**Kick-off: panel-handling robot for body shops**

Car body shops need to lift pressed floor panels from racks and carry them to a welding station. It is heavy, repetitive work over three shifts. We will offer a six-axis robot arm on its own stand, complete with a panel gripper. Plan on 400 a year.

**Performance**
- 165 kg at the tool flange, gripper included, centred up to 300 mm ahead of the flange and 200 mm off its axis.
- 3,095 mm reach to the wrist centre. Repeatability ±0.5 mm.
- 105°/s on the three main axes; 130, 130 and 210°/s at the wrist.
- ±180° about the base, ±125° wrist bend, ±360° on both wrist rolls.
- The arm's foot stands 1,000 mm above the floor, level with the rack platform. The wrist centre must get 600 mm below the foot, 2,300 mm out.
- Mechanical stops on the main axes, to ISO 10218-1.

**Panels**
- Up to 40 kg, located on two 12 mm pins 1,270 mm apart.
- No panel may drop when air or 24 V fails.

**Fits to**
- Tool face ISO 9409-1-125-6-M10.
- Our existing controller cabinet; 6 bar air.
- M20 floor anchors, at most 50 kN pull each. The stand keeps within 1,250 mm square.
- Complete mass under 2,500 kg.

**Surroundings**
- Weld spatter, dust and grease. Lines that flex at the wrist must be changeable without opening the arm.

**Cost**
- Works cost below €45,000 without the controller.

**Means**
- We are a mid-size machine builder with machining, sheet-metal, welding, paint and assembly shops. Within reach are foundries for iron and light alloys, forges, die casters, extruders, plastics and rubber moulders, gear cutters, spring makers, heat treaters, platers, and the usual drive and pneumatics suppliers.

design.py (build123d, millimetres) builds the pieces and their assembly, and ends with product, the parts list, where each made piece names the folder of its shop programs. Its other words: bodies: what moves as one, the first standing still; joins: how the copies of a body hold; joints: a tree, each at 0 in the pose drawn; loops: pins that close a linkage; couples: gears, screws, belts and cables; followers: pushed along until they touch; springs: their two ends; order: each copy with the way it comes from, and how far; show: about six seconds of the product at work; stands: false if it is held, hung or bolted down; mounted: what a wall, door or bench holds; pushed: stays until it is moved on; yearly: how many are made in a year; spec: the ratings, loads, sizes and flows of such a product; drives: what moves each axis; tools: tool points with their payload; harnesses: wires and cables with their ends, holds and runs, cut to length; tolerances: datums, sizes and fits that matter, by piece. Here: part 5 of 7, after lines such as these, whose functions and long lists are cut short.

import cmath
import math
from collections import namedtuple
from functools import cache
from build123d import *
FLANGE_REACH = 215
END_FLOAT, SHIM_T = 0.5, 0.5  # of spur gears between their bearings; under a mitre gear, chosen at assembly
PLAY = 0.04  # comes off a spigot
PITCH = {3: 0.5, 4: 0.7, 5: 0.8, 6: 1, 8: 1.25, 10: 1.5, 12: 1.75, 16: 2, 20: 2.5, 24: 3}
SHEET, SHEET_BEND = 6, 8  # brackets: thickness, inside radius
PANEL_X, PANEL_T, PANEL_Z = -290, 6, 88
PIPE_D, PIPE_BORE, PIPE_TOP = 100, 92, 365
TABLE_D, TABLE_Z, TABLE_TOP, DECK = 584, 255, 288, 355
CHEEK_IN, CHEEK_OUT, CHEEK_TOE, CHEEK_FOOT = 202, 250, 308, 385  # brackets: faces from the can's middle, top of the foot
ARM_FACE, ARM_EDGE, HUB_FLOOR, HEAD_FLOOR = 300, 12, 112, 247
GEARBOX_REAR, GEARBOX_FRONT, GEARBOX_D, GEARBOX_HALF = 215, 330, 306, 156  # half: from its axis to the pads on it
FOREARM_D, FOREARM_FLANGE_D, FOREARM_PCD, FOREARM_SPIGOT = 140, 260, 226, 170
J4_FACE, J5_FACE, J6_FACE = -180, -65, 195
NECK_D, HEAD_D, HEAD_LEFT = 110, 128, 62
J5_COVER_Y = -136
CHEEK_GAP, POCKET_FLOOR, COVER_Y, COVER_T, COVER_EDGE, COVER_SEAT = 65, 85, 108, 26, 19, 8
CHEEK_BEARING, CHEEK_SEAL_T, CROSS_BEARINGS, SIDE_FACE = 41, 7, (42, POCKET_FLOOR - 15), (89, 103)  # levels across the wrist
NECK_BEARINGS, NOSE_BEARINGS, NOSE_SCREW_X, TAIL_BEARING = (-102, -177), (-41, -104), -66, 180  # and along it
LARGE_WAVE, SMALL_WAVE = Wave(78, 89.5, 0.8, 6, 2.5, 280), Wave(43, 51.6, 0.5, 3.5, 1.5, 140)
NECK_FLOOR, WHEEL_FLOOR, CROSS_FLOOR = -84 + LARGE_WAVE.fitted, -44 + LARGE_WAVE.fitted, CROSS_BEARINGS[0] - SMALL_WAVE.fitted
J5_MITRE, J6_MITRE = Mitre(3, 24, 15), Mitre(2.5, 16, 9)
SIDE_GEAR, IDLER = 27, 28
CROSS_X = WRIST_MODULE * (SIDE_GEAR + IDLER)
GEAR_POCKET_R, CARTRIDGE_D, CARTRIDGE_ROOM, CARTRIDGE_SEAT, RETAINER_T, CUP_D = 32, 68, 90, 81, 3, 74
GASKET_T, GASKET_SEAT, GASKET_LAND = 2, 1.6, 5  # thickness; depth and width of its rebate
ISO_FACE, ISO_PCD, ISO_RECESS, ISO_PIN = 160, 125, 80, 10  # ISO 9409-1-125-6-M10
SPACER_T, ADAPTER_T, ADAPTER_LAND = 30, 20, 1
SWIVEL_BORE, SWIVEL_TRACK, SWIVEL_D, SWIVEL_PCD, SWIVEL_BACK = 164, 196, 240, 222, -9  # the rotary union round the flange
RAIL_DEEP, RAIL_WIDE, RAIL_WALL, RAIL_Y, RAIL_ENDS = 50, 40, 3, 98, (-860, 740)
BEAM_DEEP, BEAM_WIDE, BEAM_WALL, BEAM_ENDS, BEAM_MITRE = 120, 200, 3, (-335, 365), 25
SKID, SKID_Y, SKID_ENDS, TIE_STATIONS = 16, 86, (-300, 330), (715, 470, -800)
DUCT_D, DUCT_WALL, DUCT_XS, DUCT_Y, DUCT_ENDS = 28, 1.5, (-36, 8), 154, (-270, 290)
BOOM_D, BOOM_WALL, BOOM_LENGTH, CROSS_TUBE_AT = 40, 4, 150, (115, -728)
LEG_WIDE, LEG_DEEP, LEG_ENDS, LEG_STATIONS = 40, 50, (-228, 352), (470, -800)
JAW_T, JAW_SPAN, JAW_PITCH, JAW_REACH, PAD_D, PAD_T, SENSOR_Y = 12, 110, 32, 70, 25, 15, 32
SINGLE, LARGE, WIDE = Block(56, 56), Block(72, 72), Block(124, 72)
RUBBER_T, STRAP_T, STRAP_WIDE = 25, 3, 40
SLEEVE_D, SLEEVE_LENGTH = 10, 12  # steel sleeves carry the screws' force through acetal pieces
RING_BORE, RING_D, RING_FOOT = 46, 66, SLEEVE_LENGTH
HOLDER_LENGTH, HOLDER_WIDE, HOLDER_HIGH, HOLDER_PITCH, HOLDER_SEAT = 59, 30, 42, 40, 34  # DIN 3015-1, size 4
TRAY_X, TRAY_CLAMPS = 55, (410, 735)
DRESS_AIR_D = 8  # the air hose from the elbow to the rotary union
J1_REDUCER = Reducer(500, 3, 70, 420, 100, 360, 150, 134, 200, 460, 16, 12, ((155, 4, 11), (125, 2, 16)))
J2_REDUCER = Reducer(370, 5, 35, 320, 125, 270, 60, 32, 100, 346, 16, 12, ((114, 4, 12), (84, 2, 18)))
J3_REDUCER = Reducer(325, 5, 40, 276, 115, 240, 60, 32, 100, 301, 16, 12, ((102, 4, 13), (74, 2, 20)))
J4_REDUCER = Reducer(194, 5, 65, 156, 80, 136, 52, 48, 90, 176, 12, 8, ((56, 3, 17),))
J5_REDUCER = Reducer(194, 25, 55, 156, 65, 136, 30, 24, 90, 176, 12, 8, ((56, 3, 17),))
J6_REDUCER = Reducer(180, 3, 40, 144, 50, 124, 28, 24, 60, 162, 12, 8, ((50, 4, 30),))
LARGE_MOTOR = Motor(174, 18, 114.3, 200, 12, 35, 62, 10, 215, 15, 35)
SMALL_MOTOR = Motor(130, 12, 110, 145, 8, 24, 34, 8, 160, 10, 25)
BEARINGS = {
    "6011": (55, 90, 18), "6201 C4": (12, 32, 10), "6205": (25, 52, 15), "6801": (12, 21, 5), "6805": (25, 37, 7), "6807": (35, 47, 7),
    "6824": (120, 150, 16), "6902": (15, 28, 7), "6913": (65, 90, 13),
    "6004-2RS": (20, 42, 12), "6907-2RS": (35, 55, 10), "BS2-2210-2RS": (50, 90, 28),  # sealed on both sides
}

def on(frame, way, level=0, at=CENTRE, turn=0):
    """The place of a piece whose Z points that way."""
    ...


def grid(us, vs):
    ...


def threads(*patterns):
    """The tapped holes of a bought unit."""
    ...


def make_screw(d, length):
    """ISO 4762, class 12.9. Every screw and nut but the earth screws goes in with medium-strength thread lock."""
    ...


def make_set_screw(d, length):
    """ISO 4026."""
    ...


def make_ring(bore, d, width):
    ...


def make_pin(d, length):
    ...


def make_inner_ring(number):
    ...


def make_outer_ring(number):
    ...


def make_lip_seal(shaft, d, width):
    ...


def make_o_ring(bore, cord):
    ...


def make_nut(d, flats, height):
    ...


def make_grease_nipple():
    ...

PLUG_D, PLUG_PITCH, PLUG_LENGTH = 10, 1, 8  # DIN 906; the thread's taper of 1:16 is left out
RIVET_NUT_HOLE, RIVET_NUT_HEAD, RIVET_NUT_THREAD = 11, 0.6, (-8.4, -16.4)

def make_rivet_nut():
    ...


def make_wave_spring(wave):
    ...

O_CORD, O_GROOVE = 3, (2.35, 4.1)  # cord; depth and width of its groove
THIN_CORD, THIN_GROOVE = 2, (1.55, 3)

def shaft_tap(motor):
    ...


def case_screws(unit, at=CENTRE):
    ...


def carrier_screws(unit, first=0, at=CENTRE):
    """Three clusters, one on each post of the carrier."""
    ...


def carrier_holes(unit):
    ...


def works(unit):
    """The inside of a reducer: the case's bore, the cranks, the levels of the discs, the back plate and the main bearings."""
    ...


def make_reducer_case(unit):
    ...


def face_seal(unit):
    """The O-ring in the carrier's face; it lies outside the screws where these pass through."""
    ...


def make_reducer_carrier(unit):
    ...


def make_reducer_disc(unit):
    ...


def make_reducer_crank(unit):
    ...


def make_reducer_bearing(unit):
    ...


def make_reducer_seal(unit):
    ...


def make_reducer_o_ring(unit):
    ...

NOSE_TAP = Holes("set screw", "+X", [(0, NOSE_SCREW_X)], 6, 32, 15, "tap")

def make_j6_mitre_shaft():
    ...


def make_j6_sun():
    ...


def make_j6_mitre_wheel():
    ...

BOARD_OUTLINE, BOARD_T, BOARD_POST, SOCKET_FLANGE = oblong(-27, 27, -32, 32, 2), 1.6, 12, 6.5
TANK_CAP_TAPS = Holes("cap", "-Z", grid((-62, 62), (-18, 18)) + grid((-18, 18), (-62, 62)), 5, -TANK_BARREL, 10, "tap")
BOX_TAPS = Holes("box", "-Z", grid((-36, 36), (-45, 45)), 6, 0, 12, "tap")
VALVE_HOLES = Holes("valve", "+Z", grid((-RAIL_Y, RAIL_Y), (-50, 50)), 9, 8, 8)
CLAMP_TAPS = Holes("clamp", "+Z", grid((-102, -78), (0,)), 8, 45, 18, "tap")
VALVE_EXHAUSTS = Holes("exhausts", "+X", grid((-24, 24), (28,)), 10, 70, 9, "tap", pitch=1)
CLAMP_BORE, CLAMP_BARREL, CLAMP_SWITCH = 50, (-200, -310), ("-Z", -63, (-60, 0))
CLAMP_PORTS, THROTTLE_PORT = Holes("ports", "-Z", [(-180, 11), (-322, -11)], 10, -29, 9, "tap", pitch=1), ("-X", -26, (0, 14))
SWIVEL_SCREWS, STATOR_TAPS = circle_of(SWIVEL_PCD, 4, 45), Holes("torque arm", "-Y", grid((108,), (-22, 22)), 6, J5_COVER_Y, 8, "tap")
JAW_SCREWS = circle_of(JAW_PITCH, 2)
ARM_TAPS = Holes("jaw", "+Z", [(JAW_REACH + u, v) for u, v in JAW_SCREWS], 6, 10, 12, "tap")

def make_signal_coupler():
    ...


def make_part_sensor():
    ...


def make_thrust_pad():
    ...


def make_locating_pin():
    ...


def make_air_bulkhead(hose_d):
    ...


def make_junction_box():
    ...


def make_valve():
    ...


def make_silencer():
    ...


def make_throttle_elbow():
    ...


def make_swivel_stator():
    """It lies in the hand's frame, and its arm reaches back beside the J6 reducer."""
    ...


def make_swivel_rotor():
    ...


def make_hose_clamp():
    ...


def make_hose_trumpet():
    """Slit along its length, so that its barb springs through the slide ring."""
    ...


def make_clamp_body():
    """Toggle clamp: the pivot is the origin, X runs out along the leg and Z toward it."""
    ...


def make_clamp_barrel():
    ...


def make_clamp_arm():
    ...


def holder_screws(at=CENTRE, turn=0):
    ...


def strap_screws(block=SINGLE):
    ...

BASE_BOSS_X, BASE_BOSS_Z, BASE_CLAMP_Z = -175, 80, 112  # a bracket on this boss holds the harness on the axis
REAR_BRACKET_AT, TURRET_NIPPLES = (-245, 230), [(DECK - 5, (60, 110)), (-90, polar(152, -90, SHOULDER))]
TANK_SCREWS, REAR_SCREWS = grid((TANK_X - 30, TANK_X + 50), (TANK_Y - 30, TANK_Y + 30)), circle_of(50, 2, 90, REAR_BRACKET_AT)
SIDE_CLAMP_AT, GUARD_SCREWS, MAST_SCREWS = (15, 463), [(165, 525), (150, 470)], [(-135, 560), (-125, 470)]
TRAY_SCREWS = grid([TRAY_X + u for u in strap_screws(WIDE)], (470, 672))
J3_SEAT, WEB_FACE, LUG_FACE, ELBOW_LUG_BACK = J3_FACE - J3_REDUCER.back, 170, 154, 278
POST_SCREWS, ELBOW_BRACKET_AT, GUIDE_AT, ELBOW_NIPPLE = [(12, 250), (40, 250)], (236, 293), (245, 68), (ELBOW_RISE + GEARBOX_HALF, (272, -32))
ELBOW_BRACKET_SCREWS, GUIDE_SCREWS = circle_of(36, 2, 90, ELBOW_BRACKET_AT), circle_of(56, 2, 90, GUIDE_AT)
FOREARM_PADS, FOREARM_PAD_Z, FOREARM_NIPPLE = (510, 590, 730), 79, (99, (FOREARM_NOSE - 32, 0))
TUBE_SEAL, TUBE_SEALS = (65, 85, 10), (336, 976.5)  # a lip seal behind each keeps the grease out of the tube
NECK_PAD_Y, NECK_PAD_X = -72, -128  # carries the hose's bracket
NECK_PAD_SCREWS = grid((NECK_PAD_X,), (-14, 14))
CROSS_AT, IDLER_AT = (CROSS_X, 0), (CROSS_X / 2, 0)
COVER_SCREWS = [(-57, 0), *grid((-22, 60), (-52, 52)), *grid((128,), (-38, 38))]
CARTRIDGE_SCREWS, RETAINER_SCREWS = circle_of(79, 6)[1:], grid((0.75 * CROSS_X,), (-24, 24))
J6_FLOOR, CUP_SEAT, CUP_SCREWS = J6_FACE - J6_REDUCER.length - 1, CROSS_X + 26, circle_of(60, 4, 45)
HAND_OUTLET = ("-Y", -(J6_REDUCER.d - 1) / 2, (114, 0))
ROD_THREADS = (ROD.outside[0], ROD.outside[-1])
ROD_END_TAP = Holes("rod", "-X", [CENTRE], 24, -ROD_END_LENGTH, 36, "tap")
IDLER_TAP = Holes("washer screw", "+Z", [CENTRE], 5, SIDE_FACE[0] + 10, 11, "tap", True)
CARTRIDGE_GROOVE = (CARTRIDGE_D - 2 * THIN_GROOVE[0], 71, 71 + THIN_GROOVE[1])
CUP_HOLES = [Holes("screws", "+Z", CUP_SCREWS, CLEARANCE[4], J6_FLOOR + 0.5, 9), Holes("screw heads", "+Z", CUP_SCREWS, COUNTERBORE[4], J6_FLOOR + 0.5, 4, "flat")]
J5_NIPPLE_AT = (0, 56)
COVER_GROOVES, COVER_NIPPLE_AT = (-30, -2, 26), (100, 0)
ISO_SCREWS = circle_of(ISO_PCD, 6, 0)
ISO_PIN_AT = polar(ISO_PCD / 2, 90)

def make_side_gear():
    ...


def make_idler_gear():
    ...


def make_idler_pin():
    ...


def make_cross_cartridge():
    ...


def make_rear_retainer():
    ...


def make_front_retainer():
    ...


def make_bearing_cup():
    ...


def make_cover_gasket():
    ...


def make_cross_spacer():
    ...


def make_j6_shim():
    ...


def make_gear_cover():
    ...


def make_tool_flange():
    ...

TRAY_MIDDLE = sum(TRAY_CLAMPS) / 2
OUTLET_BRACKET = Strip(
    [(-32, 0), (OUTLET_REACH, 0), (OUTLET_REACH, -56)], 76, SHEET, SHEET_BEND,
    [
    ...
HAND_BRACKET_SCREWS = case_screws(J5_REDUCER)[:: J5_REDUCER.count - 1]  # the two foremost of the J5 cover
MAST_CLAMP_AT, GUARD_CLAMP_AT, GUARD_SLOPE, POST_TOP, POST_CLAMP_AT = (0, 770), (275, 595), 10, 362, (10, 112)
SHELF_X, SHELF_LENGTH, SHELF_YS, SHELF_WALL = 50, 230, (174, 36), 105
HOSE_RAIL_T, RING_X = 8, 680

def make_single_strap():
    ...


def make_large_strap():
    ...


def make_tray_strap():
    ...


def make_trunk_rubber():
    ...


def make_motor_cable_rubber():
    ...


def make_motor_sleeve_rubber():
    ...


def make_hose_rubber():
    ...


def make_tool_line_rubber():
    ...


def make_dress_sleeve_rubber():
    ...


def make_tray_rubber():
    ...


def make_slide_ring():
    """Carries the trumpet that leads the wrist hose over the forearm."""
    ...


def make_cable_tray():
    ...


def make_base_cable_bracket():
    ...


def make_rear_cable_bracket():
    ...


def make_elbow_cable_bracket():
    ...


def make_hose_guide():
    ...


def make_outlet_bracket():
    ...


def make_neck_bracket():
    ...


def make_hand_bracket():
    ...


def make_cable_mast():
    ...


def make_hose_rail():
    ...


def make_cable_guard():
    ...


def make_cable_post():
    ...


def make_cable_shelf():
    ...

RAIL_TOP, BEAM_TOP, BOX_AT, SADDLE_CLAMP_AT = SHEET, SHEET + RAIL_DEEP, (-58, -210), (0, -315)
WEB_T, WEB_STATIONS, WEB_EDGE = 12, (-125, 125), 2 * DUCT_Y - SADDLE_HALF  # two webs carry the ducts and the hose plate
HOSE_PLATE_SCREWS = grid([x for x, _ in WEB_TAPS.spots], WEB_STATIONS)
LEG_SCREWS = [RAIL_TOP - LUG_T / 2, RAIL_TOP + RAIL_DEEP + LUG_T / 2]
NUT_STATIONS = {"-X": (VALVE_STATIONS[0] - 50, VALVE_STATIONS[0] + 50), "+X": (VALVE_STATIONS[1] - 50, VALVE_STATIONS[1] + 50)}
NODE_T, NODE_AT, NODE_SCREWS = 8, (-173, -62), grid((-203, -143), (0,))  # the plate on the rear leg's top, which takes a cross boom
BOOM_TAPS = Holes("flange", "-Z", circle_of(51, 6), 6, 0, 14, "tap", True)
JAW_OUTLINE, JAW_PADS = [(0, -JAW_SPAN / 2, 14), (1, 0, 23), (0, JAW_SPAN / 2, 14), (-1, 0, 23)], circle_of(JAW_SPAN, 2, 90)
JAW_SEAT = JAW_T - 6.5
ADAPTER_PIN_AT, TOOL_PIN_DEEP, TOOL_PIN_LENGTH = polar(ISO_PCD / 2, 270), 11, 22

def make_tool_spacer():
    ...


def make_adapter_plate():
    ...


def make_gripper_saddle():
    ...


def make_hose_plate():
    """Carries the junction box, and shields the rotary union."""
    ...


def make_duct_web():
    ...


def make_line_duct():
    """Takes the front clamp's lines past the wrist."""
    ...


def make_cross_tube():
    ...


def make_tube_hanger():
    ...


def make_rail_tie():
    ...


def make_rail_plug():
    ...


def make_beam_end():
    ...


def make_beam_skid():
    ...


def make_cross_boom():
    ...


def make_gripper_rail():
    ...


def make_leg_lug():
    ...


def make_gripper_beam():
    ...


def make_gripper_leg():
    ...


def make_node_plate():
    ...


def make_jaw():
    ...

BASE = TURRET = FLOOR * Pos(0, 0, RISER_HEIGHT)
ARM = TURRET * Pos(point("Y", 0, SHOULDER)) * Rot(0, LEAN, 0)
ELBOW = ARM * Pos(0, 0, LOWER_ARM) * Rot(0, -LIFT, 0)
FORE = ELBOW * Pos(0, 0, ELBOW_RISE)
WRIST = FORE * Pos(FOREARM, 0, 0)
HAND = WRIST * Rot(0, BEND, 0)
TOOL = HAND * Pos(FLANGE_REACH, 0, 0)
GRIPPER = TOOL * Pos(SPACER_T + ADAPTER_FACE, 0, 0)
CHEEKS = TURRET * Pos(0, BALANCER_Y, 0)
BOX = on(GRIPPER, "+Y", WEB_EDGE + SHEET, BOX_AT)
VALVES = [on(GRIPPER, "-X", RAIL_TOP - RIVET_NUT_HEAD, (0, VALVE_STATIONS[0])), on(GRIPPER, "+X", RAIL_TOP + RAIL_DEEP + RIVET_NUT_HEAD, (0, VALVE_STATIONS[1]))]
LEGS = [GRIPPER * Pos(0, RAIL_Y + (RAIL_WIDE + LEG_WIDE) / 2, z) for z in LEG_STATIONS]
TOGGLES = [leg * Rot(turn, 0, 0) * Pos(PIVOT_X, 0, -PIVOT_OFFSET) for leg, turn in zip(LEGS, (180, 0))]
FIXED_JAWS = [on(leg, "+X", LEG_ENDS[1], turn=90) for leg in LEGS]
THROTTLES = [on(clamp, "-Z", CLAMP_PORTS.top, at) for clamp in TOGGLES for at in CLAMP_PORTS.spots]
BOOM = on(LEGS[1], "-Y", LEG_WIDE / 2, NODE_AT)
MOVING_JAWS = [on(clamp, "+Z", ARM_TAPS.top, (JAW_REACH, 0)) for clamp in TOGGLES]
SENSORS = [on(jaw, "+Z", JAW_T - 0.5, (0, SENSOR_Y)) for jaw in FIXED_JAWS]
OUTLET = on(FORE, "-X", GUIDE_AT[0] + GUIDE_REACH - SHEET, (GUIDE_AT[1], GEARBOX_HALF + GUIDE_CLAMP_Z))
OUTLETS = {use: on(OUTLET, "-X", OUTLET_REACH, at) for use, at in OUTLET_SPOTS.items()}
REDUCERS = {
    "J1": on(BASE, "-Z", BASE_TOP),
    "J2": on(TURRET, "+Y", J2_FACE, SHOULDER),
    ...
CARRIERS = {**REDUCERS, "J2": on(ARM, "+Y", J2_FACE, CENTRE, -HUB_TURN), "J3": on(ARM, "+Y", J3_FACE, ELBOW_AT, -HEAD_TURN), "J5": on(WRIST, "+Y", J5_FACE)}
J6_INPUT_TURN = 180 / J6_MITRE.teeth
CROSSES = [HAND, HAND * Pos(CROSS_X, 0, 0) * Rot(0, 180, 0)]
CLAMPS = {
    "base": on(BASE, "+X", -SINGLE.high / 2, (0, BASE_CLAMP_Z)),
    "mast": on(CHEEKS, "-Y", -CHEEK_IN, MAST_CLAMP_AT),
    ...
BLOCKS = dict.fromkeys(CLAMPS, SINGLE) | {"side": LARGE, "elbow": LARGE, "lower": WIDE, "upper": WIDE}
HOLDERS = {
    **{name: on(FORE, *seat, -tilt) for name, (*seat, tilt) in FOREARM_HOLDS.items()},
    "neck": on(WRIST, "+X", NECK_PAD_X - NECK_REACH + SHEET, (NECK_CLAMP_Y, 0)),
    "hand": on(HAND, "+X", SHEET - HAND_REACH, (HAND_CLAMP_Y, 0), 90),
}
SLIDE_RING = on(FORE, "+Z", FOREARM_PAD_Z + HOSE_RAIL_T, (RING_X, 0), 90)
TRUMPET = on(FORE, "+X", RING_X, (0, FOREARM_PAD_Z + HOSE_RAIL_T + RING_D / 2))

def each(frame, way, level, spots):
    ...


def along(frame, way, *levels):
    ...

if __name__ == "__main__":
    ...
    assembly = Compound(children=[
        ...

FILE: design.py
        on(HAND, "-Y", J5_COVER_Y, J5_NIPPLE_AT) * make_grease_nipple(),  # Grease nipple-6
        on(HAND, "+Y", -136) * make_inner_ring("6801"),  # Sun bearing inner ring-1
        on(HAND, "+Y", -136) * make_outer_ring("6801"),  # Sun bearing outer ring-1
        on(CROSSES[0], "-Y") * make_j6_mitre_shaft(),  # Rear mitre shaft-1
        on(CROSSES[0], "+Y", CROSS_BEARINGS[0]) * make_inner_ring("6205"),  # Cross bearing inner ring-1
        on(CROSSES[0], "+Y", CROSS_BEARINGS[0]) * make_outer_ring("6205"),  # Cross bearing outer ring-1
        on(CROSSES[0], "+Y", CROSS_BEARINGS[1]) * make_inner_ring("6205"),  # Cross bearing inner ring-2
        on(CROSSES[0], "+Y", CROSS_BEARINGS[1]) * make_outer_ring("6205"),  # Cross bearing outer ring-2
        on(CROSSES[0], "+Y") * make_cross_spacer(),  # Cross spacer-1
        on(CROSSES[0], "+Y") * make_side_gear(),  # Side gear-1
        on(CROSSES[1], "-Y") * make_j6_mitre_shaft(),  # Front mitre shaft-1
        on(CROSSES[1], "+Y", CROSS_BEARINGS[0]) * make_inner_ring("6205"),  # Cross bearing inner ring-3
        on(CROSSES[1], "+Y", CROSS_BEARINGS[0]) * make_outer_ring("6205"),  # Cross bearing outer ring-3
        on(CROSSES[1], "+Y", CROSS_BEARINGS[1]) * make_inner_ring("6205"),  # Cross bearing inner ring-4
        on(CROSSES[1], "+Y", CROSS_BEARINGS[1]) * make_outer_ring("6205"),  # Cross bearing outer ring-4
        on(CROSSES[1], "+Y") * make_cross_spacer(),  # Cross spacer-2
        on(CROSSES[1], "+Y") * make_side_gear(),  # Side gear-2
        *[on(cross, "-Y", CROSS_BEARINGS[0]) * make_ring(25 + PLAY, 35, SHIM_T) for cross in CROSSES],  # Cross shim
        *[on(cross, "+Y", CROSS_FLOOR) * make_wave_spring(SMALL_WAVE) for cross in CROSSES],  # Cross wave spring
        on(WRIST, "+Y", CHEEK_BEARING) * make_inner_ring("6913"),  # Cheek bearing inner ring-1
        on(WRIST, "+Y", CHEEK_BEARING) * make_outer_ring("6913"),  # Cheek bearing outer ring-1
        on(WRIST, "+Y", HEAD_LEFT - CHEEK_SEAL_T) * make_lip_seal(CARTRIDGE_D, 90, CHEEK_SEAL_T),  # Cheek seal-1
        on(HAND, "+Y") * make_cross_cartridge(),  # Cross cartridge-1
        on(HAND, "+Y", sum(CARTRIDGE_GROOVE[1:]) / 2) * make_o_ring(64.5, THIN_CORD),  # Cartridge O-ring-1
        on(HAND, "+Y", POCKET_FLOOR) * make_rear_retainer(),  # Rear retainer-1
        *[spot * make_screw(5, 16) for spot in each(HAND, "+Y", POCKET_FLOOR + RETAINER_T, CARTRIDGE_SCREWS)],  # Cartridge screw
        on(HAND, "+Y", POCKET_FLOOR) * make_front_retainer(),  # Front retainer-1
        *[spot * make_screw(5, 12) for spot in each(HAND, "+Y", POCKET_FLOOR + RETAINER_T, RETAINER_SCREWS)],  # Retainer screw
        on(HAND, "+Y", 0, IDLER_AT) * make_idler_pin(),  # Idler pin-1
        on(HAND, "+Y", SIDE_FACE[0], IDLER_AT) * make_inner_ring("6201 C4"),  # Idler bearing inner ring-1
        on(HAND, "+Y", SIDE_FACE[0], IDLER_AT) * make_outer_ring("6201 C4"),  # Idler bearing outer ring-1
        on(HAND, "+Y", 0, IDLER_AT, 180 / IDLER) * make_idler_gear(),  # Idler gear-1
        on(HAND, "+Y", IDLER_TAP.top, IDLER_AT) * make_ring(5.3, 15, 1),  # Idler washer-1
        on(HAND, "+Y", IDLER_TAP.top + 1, IDLER_AT) * make_screw(5, 10),  # Idler screw-1
        on(HAND, "+Y", COVER_Y - GASKET_SEAT) * make_cover_gasket(),  # Cover gasket-1
        on(HAND, "+Y", COVER_Y) * make_gear_cover(),  # Gear cover-1
        *[spot * make_screw(6, 20) for spot in each(HAND, "+Y", COVER_Y + COVER_SEAT, COVER_SCREWS)],  # Gear cover screw
        on(HAND, "+Y", COVER_Y + COVER_T, COVER_NIPPLE_AT) * make_grease_nipple(),  # Grease nipple-7
        REDUCERS["J6"] * make_reducer_case(J6_REDUCER),  # J6 reducer case-1
        CARRIERS["J6"] * make_reducer_carrier(J6_REDUCER),  # J6 reducer carrier-1
        *[spot * make_reducer_disc(J6_REDUCER) for spot in along(CARRIERS["J6"], "+Z", works(J6_REDUCER).discs[0], sum(works(J6_REDUCER).discs[::2]) / 2 + 0.5)],  # J6 reducer disc
        *[spot * make_reducer_crank(J6_REDUCER) for spot in each(CARRIERS["J6"], "+Z", 0, works(J6_REDUCER).cranks)],  # J6 reducer crankshaft
        *[spot * make_reducer_bearing(J6_REDUCER) for spot in along(REDUCERS["J6"], "+Z", *works(J6_REDUCER).bearings)],  # J6 main bearing
        on(REDUCERS["J6"], "+Z", -11) * make_reducer_seal(J6_REDUCER),  # J6 lip seal-1
        on(REDUCERS["J6"], "+Z", -J6_REDUCER.back - 3 - O_GROOVE[1] / 2) * make_reducer_o_ring(J6_REDUCER),  # J6 O-ring-1
        on(CARRIERS["J6"], "+Z", -face_seal(J6_REDUCER).deep / 2) * make_o_ring(*face_seal(J6_REDUCER)[:2]),  # J6 face O-ring-1
        *[spot * make_screw(8, 40) for spot in each(REDUCERS["J6"], "+Z", -J6_REDUCER.front - 9, case_screws(J6_REDUCER))],  # J6 case screw
        on(HAND, "+X", turn=J6_INPUT_TURN) * make_j6_sun(),  # J6 sun-1
        on(HAND, "+X", TAIL_BEARING) * make_inner_ring("6902"),  # J6 sun bearing inner ring-1
        on(HAND, "+X", TAIL_BEARING) * make_outer_ring("6902"),  # J6 sun bearing outer ring-1
        on(HAND, "-X", CROSS_X, turn=-J6_INPUT_TURN) * make_j6_mitre_wheel(),  # J6 mitre wheel-1
        on(HAND, "-X", CUP_SEAT) * make_j6_shim(),  # J6 shim-1
        on(HAND, "+X", CROSS_X + 26) * make_inner_ring("6807"),  # J6 input bearing inner ring-1
        on(HAND, "+X", CROSS_X + 26) * make_outer_ring("6807"),  # J6 input bearing outer ring-1
        on(HAND, "+X") * make_bearing_cup(),  # Bearing cup-1
        *[spot * make_screw(4, 12) for spot in each(HAND, "+X", CUP_HOLES[1].top - CUP_HOLES[1].depth, CUP_SCREWS)],  # Cup screw
        on(HAND, *HAND_OUTLET) * make_set_screw(PLUG_D, PLUG_LENGTH),  # Outlet plug-6
        on(HAND, "+X") * make_tool_flange(),  # Tool flange-1
        *[spot * make_screw(8, 20) for spot in each(HAND, "+X", FLANGE_REACH - 11, carrier_screws(J6_REDUCER))],  # Flange screw
        on(HAND, "+X", J6_FACE + 6) * make_ring(0, 12, 6),  # Flange plug-1
        # gripper
        on(TOOL, "+X", -TOOL_PIN_DEEP, ISO_PIN_AT) * make_pin(ISO_PIN, TOOL_PIN_LENGTH),  # Tool pin-1
        on(TOOL, "-X", SPACER_T + TOOL_PIN_DEEP, ADAPTER_PIN_AT) * make_pin(ISO_PIN, TOOL_PIN_LENGTH),  # Tool pin-2
        on(TOOL, "+X") * make_tool_spacer(),  # Tool spacer-1
        HAND * make_swivel_stator(),  # Rotary union stator-1
        TOOL * make_swivel_rotor(),  # Rotary union rotor-1
        *[spot * make_screw(6, 40) for spot in each(TOOL, "-X", SWIVEL_BACK + 8, SWIVEL_SCREWS)],  # Rotary union screw
        on(GRIPPER, "-X") * make_adapter_plate(),  # Adapter plate-1
        on(GRIPPER, "+X") * make_gripper_saddle(),  # Gripper saddle-1
        *[spot * make_ring(10.5, 25, 4) for spot in each(GRIPPER, "+X", SHEET, ISO_SCREWS)],  # Tool washer
        *[spot * make_screw(10, 75) for spot in each(GRIPPER, "+X", SHEET + 4, ISO_SCREWS)],  # Tool screw
        *[GRIPPER * Pos(RAIL_TOP, y, 0) * make_gripper_rail() for y in (RAIL_Y, -RAIL_Y)],  # Gripper rail
        *[on(GRIPPER, way, end, (RAIL_TOP, y)) * make_rail_plug() for y in (RAIL_Y, -RAIL_Y) for way, end in zip(("-Z", "+Z"), RAIL_ENDS)],  # Rail plug
        *[on(GRIPPER, "+Y", 0, (RAIL_TOP + (RAIL_DEEP - RAIL_WIDE) / 2, z)) * make_rail_tie() for z in TIE_STATIONS],  # Rail tie
        GRIPPER * Pos(BEAM_TOP, 0, 0) * make_gripper_beam(),  # Gripper beam-1
        *[GRIPPER * Pos(BEAM_TOP + BEAM_DEEP / 2, 0, z) * Rot(0, lean, 0) * make_beam_end() for z, lean in zip(BEAM_ENDS, (180 - BEAM_MITRE, BEAM_MITRE))],  # Beam end
        *[GRIPPER * Pos(BEAM_TOP + BEAM_DEEP + SKID / 2, y, 0) * make_beam_skid() for y in (SKID_Y, -SKID_Y)],  # Beam skid
        *[on(GRIPPER, "-Y", y + SHEET / 2) * make_tube_hanger() for y in (RAIL_Y + 10, -RAIL_Y - 10)],  # Tube hanger
        on(GRIPPER, "+Y", 0, CROSS_TUBE_AT) * make_cross_tube(),  # Cross tube-1
        *[on(GRIPPER, "+Z", z - WEB_T / 2) * make_duct_web() for z in WEB_STATIONS],  # Duct web
        *[GRIPPER * Pos(x, DUCT_Y, 0) * make_line_duct() for x in DUCT_XS],  # Line duct
        *[GRIPPER * Pos(x, RAIL_Y, z) * make_leg_lug() for x, z in grid(LEG_SCREWS, LEG_STATIONS)],  # Leg lug
        *[spot * make_rivet_nut() for spot in each(GRIPPER, "-X", RAIL_TOP, grid((RAIL_Y, -RAIL_Y), NUT_STATIONS["-X"]))],  # Rivet nut
        *[spot * make_rivet_nut() for spot in each(GRIPPER, "+X", RAIL_TOP + RAIL_DEEP, grid((RAIL_Y, -RAIL_Y), NUT_STATIONS["+X"]))],  # Rivet nut
        *[spot * make_gripper_leg() for spot in LEGS],  # Gripper leg
        *[on(leg, "+Y", LEG_WIDE / 2, (x, 0)) * make_screw(12, 55) for leg in LEGS for x in LEG_SCREWS],  # Leg screw
        on(LEGS[1], "-Y", LEG_WIDE / 2 + NODE_T) * make_node_plate(),  # Node plate-1
        *[spot * make_screw(8, 25) for spot in each(LEGS[1], "+Y", LEG_WIDE / 2 + NODE_T, NODE_SCREWS)],  # Node screw
        BOOM * make_cross_boom(),  # Cross boom-1
        *[spot * make_screw(6, 20) for spot in each(BOOM, "-Z", -NODE_T, BOOM_TAPS.spots)],  # Boom screw
        *[spot * make_clamp_body() for spot in TOGGLES],  # Toggle clamp body
        *[on(clamp, "-X", CLAMP_BARREL[0]) * make_clamp_barrel() for clamp in TOGGLES],  # Toggle clamp barrel
        *[spot * make_throttle_elbow() for spot in THROTTLES],  # Throttle elbow
        *[on(clamp, "+Z", CLAMP_TAPS.top + LEG_DEEP, at) * make_screw(8, 65) for clamp in TOGGLES for at in CLAMP_TAPS.spots],  # Toggle clamp screw
        *[spot * make_clamp_arm() for spot in TOGGLES],  # Toggle clamp arm
        *[spot * make_jaw() for spot in FIXED_JAWS + MOVING_JAWS],  # Jaw
        *[on(jaw, "+Z", JAW_SEAT, at) * make_screw(6, 16) for jaw in FIXED_JAWS + MOVING_JAWS for at in JAW_SCREWS],  # Jaw screw

        *[on(jaw, "+Z", JAW_T, at) * make_thrust_pad() for jaw in MOVING_JAWS for at in JAW_PADS],  # Jaw pad
        *[on(jaw, "+Z", JAW_T) * make_locating_pin() for jaw in FIXED_JAWS],  # Locating pin
        *[spot * make_part_sensor() for spot in SENSORS],  # Part sensor
        *[on(jaw, "-Z", 0, (0, SENSOR_Y)) * make_nut(12, 17, 4) for jaw in FIXED_JAWS],  # Sensor nut
        BOX * make_junction_box(),  # Junction box-1
        *[spot * make_screw(6, 16) for spot in each(BOX, "-Z", -SHEET, BOX_TAPS.spots)],  # Box screw
        *[spot * make_valve() for spot in VALVES],  # Valve
        *[on(valve, "+Z", VALVE_HOLES.top, at) * make_screw(8, 25) for valve in VALVES for at in VALVE_HOLES.spots],  # Valve screw
        *[on(valve, "+X", VALVE_EXHAUSTS.top, at) * make_silencer() for valve in VALVES for at in VALVE_EXHAUSTS.spots],  # Silencer
        # cable brackets and clamps
        on(BASE, "-Z", BASE_BOSS_Z, (BASE_BOSS_X, 0)) * make_base_cable_bracket(),  # Base cable bracket-1
        *[spot * make_screw(8, 16) for spot in each(BASE, "-Z", BASE_BOSS_Z - SHEET, grid((BASE_BOSS_X,), strap_screws()))],  # Base bracket screw
        on(CHEEKS, "-Y", SHEET - CHEEK_IN) * make_cable_mast(),  # Cable mast-1
        *[spot * make_screw(8, 16) for spot in each(CHEEKS, "+Y", SHEET - CHEEK_IN, MAST_SCREWS)],  # Mast screw
        on(TURRET, "+Z", DECK - 5, REAR_BRACKET_AT, 180) * make_rear_cable_bracket(),  # Rear cable bracket-1
        *[spot * make_screw(8, 16) for spot in each(TURRET, "+Z", DECK - 5 + SHEET, REAR_SCREWS)],  # Rear bracket screw
        on(CHEEKS, "-Y", CHEEK_OUT + SHEET) * make_cable_guard(),  # Cable guard-1
        *[spot * make_screw(8, 16) for spot in each(CHEEKS, "+Y", CHEEK_OUT + SHEET, GUARD_SCREWS)],  # Guard screw
        on(ARM, "+Y", ARM_FACE, (TRAY_X, TRAY_MIDDLE)) * make_cable_tray(),  # Cable tray-1
        *[spot * make_screw(6, 12) for spot in each(ARM, "+Y", ARM_FACE + STRAP_T, TRAY_SCREWS)],  # Tray screw
        on(ELBOW, "+Y", GEARBOX_HALF, ELBOW_BRACKET_AT) * make_elbow_cable_bracket(),  # Elbow cable bracket-1
        *[spot * make_screw(8, 16) for spot in each(ELBOW, "+Y", GEARBOX_HALF + SHEET, ELBOW_BRACKET_SCREWS)],  # Elbow bracket screw
        on(FORE, "+Z", GEARBOX_HALF, GUIDE_AT) * make_hose_guide(),  # Hose guide-1
        *[spot * make_screw(8, 16) for spot in each(FORE, "+Z", GEARBOX_HALF + SHEET, GUIDE_SCREWS)],  # Hose guide screw
        OUTLET * make_outlet_bracket(),  # Outlet bracket-1
        *[spot * make_screw(6, 12) for spot in each(OUTLET, "+Z", SHEET, OUTLET_BRACKET.holes[0].spots)],  # Outlet bracket screw
        OUTLETS["signal"] * make_signal_coupler(),  # Tool socket-1
        on(OUTLETS["signal"], "-Z", -SHEET) * make_nut(16, 19, 3),  # Tool socket nut-1
        OUTLETS["air"] * make_air_bulkhead(DRESS_AIR_D),  # Air outlet-1
        on(OUTLETS["air"], "-Z", -SHEET) * make_nut(20, 24, 3),  # Air outlet nut-1
        on(ELBOW, "-Y", LUG_FACE) * make_cable_post(),  # Cable post-1
        on(ELBOW, "+Z", POST_TOP, (SHELF_X, 0), -90) * make_cable_shelf(),  # Cable shelf-1
        *[spot * make_screw(8, 30) for spot in each(ELBOW, "+Y", WEB_FACE, POST_SCREWS)],  # Post screw
        *[spot * make_nut(8, 13, 6.8) for spot in each(ELBOW, "-Y", LUG_FACE - SHEET, POST_SCREWS)],  # Post nut
        on(CLAMPS["base"], "-Y", RUBBER_T / 2) * make_trunk_rubber(),  # Trunk rubber-1
        on(CLAMPS["mast"], "-Y", RUBBER_T / 2) * make_trunk_rubber(),  # Trunk rubber-2
        on(CLAMPS["rear"], "-Y", RUBBER_T / 2) * make_motor_cable_rubber(),  # Motor cable rubber-1
        on(CLAMPS["post"], "-Y", RUBBER_T / 2) * make_motor_sleeve_rubber(),  # Motor sleeve rubber-1
        on(CLAMPS["guard"], "-Y", RUBBER_T / 2) * make_motor_sleeve_rubber(),  # Motor sleeve rubber-2
        on(CLAMPS["guide"], "-Y", RUBBER_T / 2) * make_hose_rubber(),  # Hose rubber-1
        on(CLAMPS["saddle"], "-Y", RUBBER_T / 2) * make_tool_line_rubber(),  # Tool line rubber-1
        on(CLAMPS["side"], "-Y", RUBBER_T / 2) * make_dress_sleeve_rubber(),  # Dress sleeve rubber-1
        on(CLAMPS["elbow"], "-Y", RUBBER_T / 2) * make_dress_sleeve_rubber(),  # Dress sleeve rubber-2
        on(CLAMPS["lower"], "-Y", RUBBER_T / 2) * make_tray_rubber(),  # Tray rubber-1
        on(CLAMPS["upper"], "-Y", RUBBER_T / 2) * make_tray_rubber(),  # Tray rubber-2
        *[CLAMPS[name] * make_single_strap() for name in CLAMPS if BLOCKS[name] is SINGLE],  # Single strap
        *[CLAMPS[name] * make_large_strap() for name in CLAMPS if BLOCKS[name] is LARGE],  # Large strap
        *[CLAMPS[name] * make_tray_strap() for name in CLAMPS if BLOCKS[name] is WIDE],  # Tray strap
        *[on(CLAMPS[name], "+Z", STRAP_T, (u, 0)) * make_screw(6, 10) for name in CLAMPS if BLOCKS[name] is not WIDE for u in strap_screws(BLOCKS[name])],  # Strap screw
        *[on(CLAMPS[name], "+Z", STRAP_T, (u, 0)) * make_screw(6, 16) for name in CLAMPS if BLOCKS[name] is WIDE for u in strap_screws(WIDE)],  # Tray strap screw
        on(GRIPPER, "-Y", WEB_EDGE + SHEET) * make_hose_plate(),  # Hose plate-1
        *[spot * make_screw(6, 16) for spot in each(GRIPPER, "+Y", WEB_EDGE + SHEET, HOSE_PLATE_SCREWS)],  # Hose plate screw
        on(FORE, "+Z", FOREARM_PAD_Z) * make_hose_rail(),  # Hose rail-1
        *[on(FORE, "+Z", FOREARM_PAD_Z + HOSE_RAIL_T, (x, 0)) * make_screw(8, 20) for x in FOREARM_PADS],  # Hose rail screw
        on(SLIDE_RING, "-Y", RUBBER_T / 2) * make_slide_ring(),  # Slide ring-1
        *[spot * make_ring(8.2, SLEEVE_D, SLEEVE_LENGTH) for spot in each(SLIDE_RING, "+Z", 0, grid(strap_screws(), (0,)))],  # Screw sleeve
        *[spot * make_screw(8, 20) for spot in each(SLIDE_RING, "+Z", RING_FOOT, grid(strap_screws(), (0,)))],  # Slide ring screw
        TRUMPET * make_hose_trumpet(),  # Hose trumpet-1
        on(WRIST, "-Y", NECK_PAD_Y, (NECK_PAD_X, 0), 180) * make_neck_bracket(),  # Neck bracket-1
        *[spot * make_screw(8, 20) for spot in each(WRIST, "-Y", NECK_PAD_Y - SHEET, NECK_PAD_SCREWS)],  # Neck bracket screw
        on(HAND, "-Y", J5_COVER_Y) * make_hand_bracket(),  # Hand bracket-1
        *[spot * make_screw(8, 65) for spot in each(HAND, "-Y", J5_COVER_Y - SHEET, HAND_BRACKET_SCREWS)],  # Hand bracket screw
        *[spot * make_screw(6, 12) for spot in each(HAND, "-Y", J5_COVER_Y - SHEET, STATOR_TAPS.spots)],  # Torque arm screw
        *[spot * make_hose_clamp() for spot in HOLDERS.values()],  # Hose clamp
        *[on(spot, "+Z", HOLDER_SEAT, at) * make_screw(6, 45) for spot in HOLDERS.values() for at in holder_screws()],  # Hose clamp screw
    ])


# ================================================================ product
IRON, A356, AL6061 = "ductile iron", "aluminium A356", "aluminium 6061-T6"
NBR, POM, LAMINATE = "rubber NBR", "acetal (POM)", "phenolic laminate"
S235, S355, C45, ALLOY, GEAR_STEEL = "mild steel S235", "structural steel S355", "steel C45", "alloy steel 42CrMo4", "case-hardening steel 16MnCr5"
YELLOW, DARK, RISER_GREY, BLACK, STEEL = "#f0c020 paint", "#34383a paint", "#5a5452 paint", "blackened steel", "steel"
Rating = namedtuple("Rating", "ratio torque peak speed")  # of the reducer, N m; of the axis, degrees a second
RATINGS = {
    "J1": Rating(36, 3900, 9800, 105), "J2": Rating(171, 5300, 13400, 105), "J3": Rating(193, 4900, 12200, 105),
    "J4": Rating(66, 1000, 2500, 130), "J5": Rating(81, 1000, 2500, 130), "J6": Rating(66, 600, 1500, 210),
}
TOGGLE_CLAMP = "pneumatic toggle clamp, air cylinder bore 50, 160 N m at 6 bar, with open and shut switches 24 V"
ROTARY_UNION = "through-bore rotary union with slip ring and its own bearing, bore 164, one air passage 10 bar, 12 rings 30 V 2 A, 60 rpm"
AIR_TANK = "air reservoir 1.5 l, 16 bar, of aluminium profile, with a flange and two push-in fittings"
FRAME_GREY, BEAM_RED, CREAM = "#2c2428 paint", "#5e2420 paint", "#d8cc88 paint"


def made(folder, material, finish, **more):
    return {"folder": folder, "material": material, "finish": finish, **more}


def bought(name, finish=None, grams=None, **more):
    return {key: value for key, value in {"bought": name, "finish": finish, "grams": grams, **more}.items() if value}


def male(d, start, end, pitch=None):
    return {"male": True, "d": d, "pitch": pitch or PITCH[d], "from": [0, 0, start], "to": [0, 0, end]}


def female(*sizes):
    return {**male(*sizes), "male": False}


def bearing(number):
    kind = "spherical roller" if number.startswith("BS2") else "deep groove ball"
    return bought(f"{kind} bearing {number}, " + " x ".join(map(str, BEARINGS[number])), STEEL, material="bearing steel 100Cr6")


def o_ring(bore, cord=O_CORD):
    return bought(f"ORING {bore}x{cord}")


def reducer(axis, finish=STEEL, material=ALLOY, **more):
    rating = RATINGS[axis]
    return bought(f"{axis} cycloidal reducer with angular contact main bearings, {rating.ratio}:1, {rating.torque} N m", finish, material=material, **more)


def mitre(place, size=J6_MITRE, **more):
    return bought(f"{place} mitre gear, module {size.module}, {size.teeth} teeth, case-hardened and lapped with its mate", STEEL, material=GEAR_STEEL, **more)


def wave_spring(wave, grams):
    name = f"wave spring washer for ball bearings, {wave.bore} x {wave.d} x {wave.t}, free height {wave.free}, {wave.force} N at {wave.fitted}"
    return bought(name, STEEL, grams, material="spring steel")


def shaft_seal(size, grams):
    return bought("rotary shaft seal " + " x ".join(map(str, size)), "black rubber", grams, material=NBR)


def motor(size, share, finish, **more):
    name, brake, grams = ("5.5 kW 40 N m", "brake of 70 N m", 30000) if size is LARGE_MOTOR else ("2.5 kW 8 N m", "brake", 10000)
    return bought(f"AC servo motor {name} 4000 rpm 400 V, with 90 V {brake} and absolute encoder", finish, share * grams, **more)


def copies(name, last, first=1):
    return [f"{name}-{k}" for k in range(first, last + 1)]


AIR_UNION_NUT = bought("hex lock nut M20x1.5, 24 across flats, 3 high", "nickel", 5, threads=[female(20, 0, 3, 1.5)])
PIECES = {
    "Floor plate": made("floor_plate", S235, RISER_GREY),
    "Riser drum": made("riser_drum", S235, RISER_GREY),
    "Top plate": made("top_plate", S235, RISER_GREY),
    "Base": made("base", IRON, DARK),
    "Foot washer": bought("hardened washer 21 x 37 x 3", "zinc steel", 17),
    "Foot bolt": bought("ISO4762 M20x70"),
    "Cable pipe": made("cable_pipe", S355, STEEL),
    "Pipe O-ring": o_ring(96.5, THIN_CORD),
    "Pipe screw": bought("ISO4762 M8x20"),
    "Connector panel": made("connector_panel", S235, DARK),
    "Panel screw": bought("ISO4762 M8x20"),
    "Power socket": bought("heavy-duty bulkhead connector, size 24 B, modular, 500 V, 12 poles of 40 A, 24 of 16 A and earth", "grey paint", 420),
    "Signal socket": bought("heavy-duty bulkhead connector, size 16 B, 72 poles, 250 V 10 A", "grey paint", 300),
    "Battery box": bought("battery box with lid and four D cells, 6 V", "black plastic", 750),
    "Socket screw": bought("ISO4762 M4x12"),
    "Air inlet": bought("push-in bulkhead union from 10 to 6 mm hose, M20x1.5", "nickel", 60, threads=[male(20, -18, 0, 1.5)]),
    "Air inlet nut": AIR_UNION_NUT,
    "Earth screw": bought("ISO4762 M6x10"),
    "Earth lock washer": bought("serrated lock washer DIN 6798 A 6.4", STEEL, 1),
    "Board post": bought("hexagon standoff M3 x 12 + 6", "brass", 2, threads=[male(3, -PANEL_T, 0), female(3, BOARD_POST, BOARD_POST - 7)]),
    "Battery board": made("battery_board", "FR4", "green plastic"),
    "Board screw": bought("ISO4762 M3x6"),
    "Stop lever": made("stop_lever", S355, BLACK),
    "Stop sleeve": made("stop_sleeve", C45, BLACK),
    "Stop pivot screw": bought("ISO4762 M12x45"),
    "Stop pin": made("stop_pin", ALLOY, BLACK),
    "J1 reducer case": reducer("J1", "blackened steel"),
    "J1 reducer carrier": reducer("J1", threads=threads(carrier_holes(J1_REDUCER))),
    "J1 reducer disc": reducer("J1"),
    "J1 reducer crankshaft": reducer("J1"),
    "J1 main bearing": reducer("J1"),
    "J1 lip seal": reducer("J1", "black rubber", "rubber NBR"),
    "J1 O-ring": o_ring(round(J1_REDUCER.spigot - O_GROOVE[0] - O_CORD)),
    "J1 face O-ring": o_ring(*face_seal(J1_REDUCER)[:2]),
    "J1 carrier screw": bought("ISO4762 M12x50"),
    "J1 case screw": bought("ISO4762 M12x75"),
    "J1 sun": reducer("J1"),
    "J1 sun bearing inner ring": reducer("J1"),
    "J1 sun bearing outer ring": reducer("J1"),
    "Centre wheel": made("centre_wheel", GEAR_STEEL, STEEL),
    "Centre bearing inner ring": bearing("6824"),
    "Centre bearing outer ring": bearing("6824"),
    "Turret": made("turret", IRON, YELLOW),
    "Pipe seal": shaft_seal((PIPE_D, 125, 12), 70),
    "Main motor stator": motor(LARGE_MOTOR, 0.67, "black paint"),
    "Main motor rotor": motor(LARGE_MOTOR, 0.24, "steel", threads=threads(shaft_tap(LARGE_MOTOR))),
    "Main motor brake": motor(LARGE_MOTOR, 0.06, "zinc steel"),
    "Main motor encoder": motor(LARGE_MOTOR, 0.03, "#c8202c plastic"),
    "Main motor O-ring": o_ring(round(LARGE_MOTOR.pilot + 5)),
    "J1 motor screw": bought("ISO4762 M12x35"),
    "J1 pinion": made("j1_pinion", GEAR_STEEL, STEEL),
    "End washer": made("end_washer", S355, BLACK),
    "J1 draw screw": bought("ISO4762 M8x90"),
    "Stop dog": made("stop_dog", ALLOY, YELLOW),
    "Dog screw": bought("ISO4762 M12x35"),
    "Grease nipple": bought("grease nipple M6, DIN 71412 A, straight", "zinc steel", 3.1, threads=[male(6, -5.5, 0)]),
    "Outlet plug": bought("taper screw plug DIN906 M10x1, steel, hexagon socket 5", BLACK, 3.9, threads=[male(PLUG_D, 0, -PLUG_LENGTH, PLUG_PITCH)]),
    "Stop buffer": made("stop_buffer", S235, BLACK),
    "Buffer screw": bought("ISO4762 M12x25"),
    "Buffer cap": bought("polyurethane rubber push-in cap 40 x 4, for a 32 bore, 90 Shore A", "black rubber", 12),
    "Tank mount": made("tank_mount", A356, YELLOW),
    "Tank mount screw": bought("ISO4762 M8x25"),
    "Air tank": bought(AIR_TANK, "#201c22 paint", 1200, threads=threads(TANK_CAP_TAPS)),
    "Air tank cap": bought(AIR_TANK, "#681c28 paint", 900),
    "Tank cap screw": bought("ISO4762 M5x30"),
    "Tank screw": bought("ISO4762 M8x25"),
    "J2 reducer case": reducer("J2", "blackened steel"),
    "J2 reducer carrier": reducer("J2", threads=threads(carrier_holes(J2_REDUCER))),
    "J2 reducer disc": reducer("J2"),
    "J2 reducer crankshaft": reducer("J2"),
    "J2 main bearing": reducer("J2"),
    "J2 lip seal": reducer("J2", "black rubber", "rubber NBR"),
    "J2 O-ring": o_ring(round(J2_REDUCER.spigot - O_GROOVE[0] - O_CORD)),
    "J2 face O-ring": o_ring(*face_seal(J2_REDUCER)[:2]),
    "J2 case screw": bought("ISO4762 M12x35"),
    "J2 motor screw": bought("ISO4762 M12x35"),
    "J2 sun": reducer("J2"),
    "J2 draw screw": bought("ISO4762 M8x40"),
    "Lower arm": made("lower_arm", IRON, YELLOW),
    "J2 carrier screw": bought("ISO4762 M12x50"),
    "J3 carrier screw": bought("ISO4762 M12x50"),
    "Outer bracket": made("outer_bracket", IRON, YELLOW),
    "Inner bracket": made("inner_bracket", IRON, YELLOW),
    "Bracket bolt": bought("ISO4762 M16x55"),
    "Trunnion": made("trunnion", S355, YELLOW),
    "Trunnion bearing inner ring": bearing("BS2-2210-2RS"),
    "Trunnion bearing outer ring": bearing("BS2-2210-2RS"),
    "Trunnion cap": made("trunnion_cap", C45, BLACK),
    "Cap screw": bought("ISO4762 M6x16"),
    "Balancer can": made("can", S355, YELLOW),
    "Trunnion doubler": made("trunnion_doubler", S355, YELLOW),
    "Can bottom": made("can_bottom", S235, YELLOW),
    "Can lid": made("can_lid", S235, YELLOW),
    "Lid screw": bought("ISO4762 M6x10"),
    "Can flange": made("can_flange", S355, YELLOW),
    "Lifting boss": made("lifting_boss", S355, YELLOW),
    "Can front plate": made("can_front_plate", S355, YELLOW),
    "Can screw": bought("ISO4762 M12x35"),
    "Rod guide": made("rod_guide", C45, BLACK),
    "Rod bush": bought("wrapped plain bush 40 x 44 x 40, steel-backed PTFE, ISO 3547", "zinc steel", 80),
    "Rod wiper": bought("metal-cased rod wiper 40 x 50 x 7", "black rubber", 18, material=NBR),
    "Outer spring seat": made("outer_spring_seat", S355, STEEL),
    "Inner spring seat": made("inner_spring_seat", S355, STEEL),
    "Outer spring": made("outer_spring", "spring steel", "black paint"),
    "Inner spring": made("inner_spring", "spring steel", "black paint"),
    "Balancer rod": made("balancer_rod", ALLOY, "chrome", threads=[male(*thread) for thread in ROD_THREADS]),
    "Piston": made("piston", S355, STEEL),
    "Guide ring": made("guide_ring", LAMINATE, "brown plastic"),
    "Screw sleeve": bought("compression limiter M8, 10 x 12", "zinc steel", 2.4),
    "Guide ring screw": bought("ISO4762 M8x25"),
    "Piston nut": bought("all-metal lock nut M24, class 10", "zinc steel", 120, threads=[female(24, 0, 24)]),
    "Rod end": made("rod_end", C45, YELLOW, threads=threads(ROD_END_TAP)),
    "Rod set screw": bought("ISO4026 M8x12"),
    "Rod end bearing inner ring": bearing("BS2-2210-2RS"),
    "Rod end bearing outer ring": bearing("BS2-2210-2RS"),
    "Crank pin": made("crank_pin", ALLOY, BLACK),
    "Crank spacer": made("crank_spacer", C45, BLACK),
    "Crank pin screw": bought("ISO4762 M6x16"),
    "J3 reducer case": reducer("J3", "blackened steel"),
    "J3 reducer carrier": reducer("J3", threads=threads(carrier_holes(J3_REDUCER))),
    "J3 reducer disc": reducer("J3"),
    "J3 reducer crankshaft": reducer("J3"),
    "J3 main bearing": reducer("J3"),
    "J3 lip seal": reducer("J3", "black rubber", "rubber NBR"),
    "J3 O-ring": o_ring(round(J3_REDUCER.spigot - O_GROOVE[0] - O_CORD)),
    "J3 face O-ring": o_ring(*face_seal(J3_REDUCER)[:2]),
    "J3 case screw": bought("ISO4762 M12x40"),
    "Elbow housing": made("elbow_housing", IRON, YELLOW),
    "J3 motor screw": bought("ISO4762 M12x35"),
    "J3 sun": reducer("J3"),
    "J3 draw screw": bought("ISO4762 M8x40"),
    "Wrist motor stator": motor(SMALL_MOTOR, 0.67, "black paint"),
    "Wrist motor rotor": motor(SMALL_MOTOR, 0.24, "steel", threads=threads(shaft_tap(SMALL_MOTOR))),
    "Wrist motor brake": motor(SMALL_MOTOR, 0.06, "zinc steel"),
    "Wrist motor encoder": motor(SMALL_MOTOR, 0.03, "#c8202c plastic"),
    "Wrist motor O-ring": o_ring(round(SMALL_MOTOR.pilot + 5)),
    "J4 motor screw": bought("ISO4762 M8x22"),
    "J4 pinion": made("j4_pinion", GEAR_STEEL, STEEL),
    "J4 draw screw": bought("ISO4762 M8x70"),
    "J5 motor screw": bought("ISO4762 M8x22"),
    "J5 pinion": made("j5_pinion", GEAR_STEEL, STEEL),
    "J5 draw screw": bought("ISO4762 M8x50"),
    "J6 motor screw": bought("ISO4762 M8x22"),
    "J6 pinion": made("j6_pinion", GEAR_STEEL, STEEL),
    "J6 draw screw": bought("ISO4762 M8x25"),
    "Forearm": made("forearm", A356, YELLOW),
    "Forearm washer": bought("hardened washer 13 x 24 x 2.5, 300 HV", "zinc steel", 6),
    "Forearm screw": bought("ISO4762 M12x45"),
    "Spring pin": bought("slotted spring pin 10 x 30, heavy duty, 35 kN in single shear, ISO 8752", BLACK, 11, material="spring steel"),
    "Tube seal": shaft_seal(TUBE_SEAL, 40),
    "Forearm O-ring": o_ring(FOREARM_SPIGOT),
    "J4 wheel": made("j4_wheel", GEAR_STEEL, STEEL),
    "J4 shaft": made("j4_shaft", ALLOY, STEEL),
    "Shaft key": bought("parallel key DIN6885 A 6 x 6 x 20, steel C45", "bright steel", 5.29, material=C45),
    "J5 wheel": made("j5_wheel", GEAR_STEEL, STEEL),
    "J5 shaft": made("j5_shaft", ALLOY, STEEL),
    "J6 wheel": made("j6_wheel", GEAR_STEEL, STEEL),
    "J6 shaft": made("j6_shaft", ALLOY, STEEL),
    "J5 circlip": bought("circlip DIN 471, 35 x 1.5", BLACK, 4, material="spring steel"),
    "J6 circlip": bought("circlip DIN 471, 20 x 1.2", BLACK, 1.3, material="spring steel"),
    "J4 wheel bearing inner ring": bearing("6913"),
    "J4 wheel bearing outer ring": bearing("6913"),
    "J5 wheel bearing inner ring": bearing("6907-2RS"),
    "J5 wheel bearing outer ring": bearing("6907-2RS"),
    "J6 wheel bearing inner ring": bearing("6004-2RS"),
    "J6 wheel bearing outer ring": bearing("6004-2RS"),
    "J6 end bearing inner ring": bearing("6902"),
    "J6 end bearing outer ring": bearing("6902"),
    "Bulkhead bearing inner ring": bearing("6913"),
    "Bulkhead bearing outer ring": bearing("6913"),
    "J4 reducer case": reducer("J4", "blackened steel"),
    "J4 reducer carrier": reducer("J4"),
    "J4 reducer disc": reducer("J4"),
    "J4 reducer crankshaft": reducer("J4"),
    "J4 main bearing": reducer("J4"),
    "J4 lip seal": reducer("J4", "black rubber", "rubber NBR"),
    "J4 O-ring": o_ring(round(J4_REDUCER.spigot - O_GROOVE[0] - O_CORD)),
    "J4 face O-ring": o_ring(*face_seal(J4_REDUCER)[:2]),
    "J4 case screw": bought("ISO4762 M8x65"),
    "J4 carrier screw": bought("ISO4762 M8x85"),
    "J4 sun": reducer("J4"),
    "Wrist housing": made("wrist_housing", IRON, YELLOW),
    "J5 mitre pinion": mitre("J5 driving", J5_MITRE, threads=threads(NOSE_TAP)),
    "J5 shim": bought("shim ring 55 x 68 x 0.5, steel, DIN 988", STEEL, 4.9),
    "Neck bearing inner ring": bearing("6011"),
    "Neck bearing outer ring": bearing("6011"),
    "Neck spacer": made("neck_spacer", C45, STEEL),
    "J5 wave spring": wave_spring(LARGE_WAVE, 9.5),
    "J6 mitre pinion": mitre("J6 driving"),
    "Nose spacer": made("nose_spacer", C45, STEEL),
    "Nose set screw": bought("ISO4026 M6x12"),
    "Nose bearing inner ring": bearing("6805"),
    "Nose bearing outer ring": bearing("6805"),
    "J5 mitre wheel": mitre("J5 driven", J5_MITRE),
    "Mitre wheel bearing inner ring": bearing("6011"),
    "Mitre wheel bearing outer ring": bearing("6011"),
    "J5 reducer case": reducer("J5", "blackened steel"),
    "J5 reducer carrier": reducer("J5"),
    "J5 reducer disc": reducer("J5"),
    "J5 reducer crankshaft": reducer("J5"),
    "J5 main bearing": reducer("J5"),
    "J5 lip seal": reducer("J5", "black rubber", "rubber NBR"),
    "J5 O-ring": o_ring(round(J5_REDUCER.spigot - O_GROOVE[0] - O_CORD)),
    "J5 face O-ring": o_ring(*face_seal(J5_REDUCER)[:2]),
    "J5 sun": reducer("J5"),
    "J5 carrier screw": bought("ISO4762 M8x75"),
    "Hand housing": made("hand_housing", A356, YELLOW),
    "J5 cover": made("j5_cover", AL6061, YELLOW),
    "J5 cover screw": bought("ISO4762 M8x50"),
    "Sun bearing inner ring": bearing("6801"),
    "Sun bearing outer ring": bearing("6801"),
    "Rear mitre shaft": mitre("rear cross"),
    "Cross bearing inner ring": bearing("6205"),
    "Cross bearing outer ring": bearing("6205"),
    "Cross spacer": made("cross_spacer", C45, STEEL),
    "Side gear": made("side_gear", GEAR_STEEL, STEEL),
    "Front mitre shaft": mitre("front cross"),
    "Cross shim": bought("shim ring 25 x 35 x 0.5, steel, DIN 988", STEEL, 1.8),
    "Cross wave spring": wave_spring(SMALL_WAVE, 2.5),
    "Cheek bearing inner ring": bearing("6913"),
    "Cheek bearing outer ring": bearing("6913"),
    "Cross cartridge": made("cross_cartridge", ALLOY, BLACK),
    "Cartridge O-ring": o_ring(64.5, THIN_CORD),
    "Cheek seal": shaft_seal((CARTRIDGE_D, 90, CHEEK_SEAL_T), 35),
    "Rear retainer": made("rear_retainer", S355, STEEL),
    "Cartridge screw": bought("ISO4762 M5x16"),
    "Front retainer": made("front_retainer", S355, STEEL),
    "Retainer screw": bought("ISO4762 M5x12"),
    "Idler pin": made("idler_pin", ALLOY, STEEL),
    "Idler bearing inner ring": bearing("6201 C4"),
    "Idler bearing outer ring": bearing("6201 C4"),
    "Idler gear": made("idler_gear", GEAR_STEEL, STEEL),
    "Idler washer": bought("large washer ISO7093 M5, 15 x 1", "zinc steel", 1.2),
    "Idler screw": bought("ISO4762 M5x10"),
    "Cover gasket": made("cover_gasket", NBR, "black rubber"),
    "Gear cover": made("gear_cover", A356, YELLOW),
    "Gear cover screw": bought("ISO4762 M6x20"),
    "J6 reducer case": reducer("J6", YELLOW),
    "J6 reducer carrier": reducer("J6", threads=threads(carrier_holes(J6_REDUCER))),
    "J6 reducer disc": reducer("J6"),
    "J6 reducer crankshaft": reducer("J6"),
    "J6 main bearing": reducer("J6"),
    "J6 lip seal": reducer("J6", "black rubber", "rubber NBR"),
    "J6 O-ring": o_ring(round(J6_REDUCER.spigot - O_GROOVE[0] - O_CORD)),
    "J6 face O-ring": o_ring(*face_seal(J6_REDUCER)[:2]),
    "J6 case screw": bought("ISO4762 M8x40"),
    "J6 sun": reducer("J6"),
    "J6 sun bearing inner ring": reducer("J6"),
    "J6 sun bearing outer ring": reducer("J6"),
    "J6 mitre wheel": mitre("J6 driven"),
    "J6 shim": made("j6_shim", "spring steel", STEEL),
    "J6 input bearing inner ring": bearing("6807"),
    "J6 input bearing outer ring": bearing("6807"),
    "Bearing cup": made("bearing_cup", C45, STEEL),
    "Cup screw": bought("ISO4762 M4x12"),
    "Tool flange": made("tool_flange", C45, BLACK),
    "Flange screw": bought("ISO4762 M8x20"),
    "Flange plug": bought("sealing cap 12 x 6", "black rubber", 2, material="rubber NBR"),
    "Tool pin": bought("ISO2338 10x22"),
    "Tool spacer": made("tool_spacer", C45, BLACK),
    "Rotary union stator": bought(ROTARY_UNION, "aluminium", 1700, threads=threads(STATOR_TAPS)),
    "Rotary union rotor": bought(ROTARY_UNION, "aluminium", 1500),
    "Rotary union screw": bought("ISO4762 M6x40"),
    "Adapter plate": made("adapter_plate", S355, FRAME_GREY),
    "Gripper saddle": made("gripper_saddle", S235, FRAME_GREY),
    "Tool washer": bought("thick washer DIN 7349, 10.5 x 25 x 4", "zinc steel", 12),
    "Tool screw": bought("ISO4762 M10x75"),
    "Gripper rail": made("gripper_rail", S235, FRAME_GREY),
    "Gripper beam": made("gripper_beam", S235, BEAM_RED),
    "Rail plug": bought("ribbed polyethylene plug for box tube 50 x 40 x 3", "black plastic", 14),
    "Rail tie": made("rail_tie", S235, FRAME_GREY),
    "Beam end": made("beam_end", S235, BEAM_RED),
    "Beam skid": made("beam_skid", S235, FRAME_GREY),
    "Tube hanger": made("tube_hanger", S235, FRAME_GREY),
    "Cross tube": made("cross_tube", S235, FRAME_GREY),
    "Duct web": made("duct_web", S235, "#8a9294 paint"),
    "Line duct": made("line_duct", S235, CREAM),
    "Leg lug": made("leg_lug", S235, FRAME_GREY),
    "Rivet nut": bought("blind rivet nut M8, reduced head, sheet 0.5-3, steel", "zinc steel", 5.33, threads=[female(8, *RIVET_NUT_THREAD)]),
    "Gripper leg": made("gripper_leg", AL6061, "aluminium"),
    "Leg screw": bought("ISO4762 M12x55"),
    "Node plate": made("node_plate", AL6061, "aluminium"),
    "Node screw": bought("ISO4762 M8x25"),
    "Cross boom": made("cross_boom", AL6061, "aluminium"),
    "Boom screw": bought("ISO4762 M6x20"),
    "Toggle clamp body": bought(TOGGLE_CLAMP, "#3c403c paint", 2400, threads=threads(CLAMP_TAPS, CLAMP_PORTS)),
    "Toggle clamp barrel": bought(TOGGLE_CLAMP, "aluminium", 200),
    "Throttle elbow": bought("one-way flow control elbow, M10x1 to push-in 8 mm", "brass", 35, threads=[male(10, -7, 0, 1)]),
    "Toggle clamp screw": bought("ISO4762 M8x65"),
    "Jaw": made("jaw", C45, BLACK),
    "Jaw pad": bought("polyurethane rubber thrust pad 25 x 15, 90 Shore A, stud M8 x 10", "black rubber", 20, threads=[male(8, -10, 0)]),
    "Locating pin": bought("hardened locating pin 12 x 12, tapered nose, shank 10 p6", STEEL, 15),
    "Part sensor": bought("inductive proximity sensor M12x1, flush, 4 mm, 24 V PNP", "nickel", 25, threads=[male(12, -38, 0, 1)]),
    "Sensor nut": bought("hex lock nut M12x1, 17 across flats, 4 high", "nickel", 4, threads=[female(12, 0, 4, 1)]),
    "Jaw screw": bought("ISO4762 M6x16"),
    "Toggle clamp arm": bought(TOGGLE_CLAMP, "#6a3428 paint", 450, threads=threads(ARM_TAPS)),
    "Junction box": bought("tool junction box, 24 V signals and 10 bar air, with its lead and hose in a conduit gland", "#d8c050 plastic", 1100, threads=threads(BOX_TAPS)),
    "Box screw": bought("ISO4762 M6x16"),
    "Valve": bought("5/2 double-solenoid valve, bistable with detented spool, two coils 24 V 2 W, on a sub-base", "black plastic", 2400, threads=threads(VALVE_EXHAUSTS)),
    "Valve screw": bought("ISO4762 M8x25"),
    "Silencer": bought("sintered bronze exhaust silencer M10x1", "brass", 18, threads=[male(10, -7, 0, 1)]),

    "Base cable bracket": made("base_cable_bracket", S235, DARK),
    "Base bracket screw": bought("ISO4762 M8x16"),
    "Cable mast": made("cable_mast", S235, YELLOW),
    "Mast screw": bought("ISO4762 M8x16"),
    "Rear cable bracket": made("rear_cable_bracket", S355, YELLOW),
    "Rear bracket screw": bought("ISO4762 M8x16"),
    "Cable guard": made("cable_guard", S235, YELLOW),
    "Guard screw": bought("ISO4762 M8x16"),
    "Cable tray": made("cable_tray", S235, YELLOW),
    "Tray screw": bought("ISO4762 M6x12"),
    "Elbow cable bracket": made("elbow_cable_bracket", S355, YELLOW),
    "Elbow bracket screw": bought("ISO4762 M8x16"),
    "Hose guide": made("hose_guide", S235, YELLOW),
    "Hose guide screw": bought("ISO4762 M8x16"),
    "Outlet bracket": made("outlet_bracket", S235, YELLOW),
    "Outlet bracket screw": bought("ISO4762 M6x12"),
    "Tool socket": bought("M12 bulkhead coupler, 12 poles, 30 V 1.5 A, M16x1.5", "nickel", 30, threads=[male(16, -12, 0, 1.5)]),
    "Tool socket nut": bought("hex lock nut M16x1.5, 19 across flats, 3 high", "nickel", 3, threads=[female(16, 0, 3, 1.5)]),
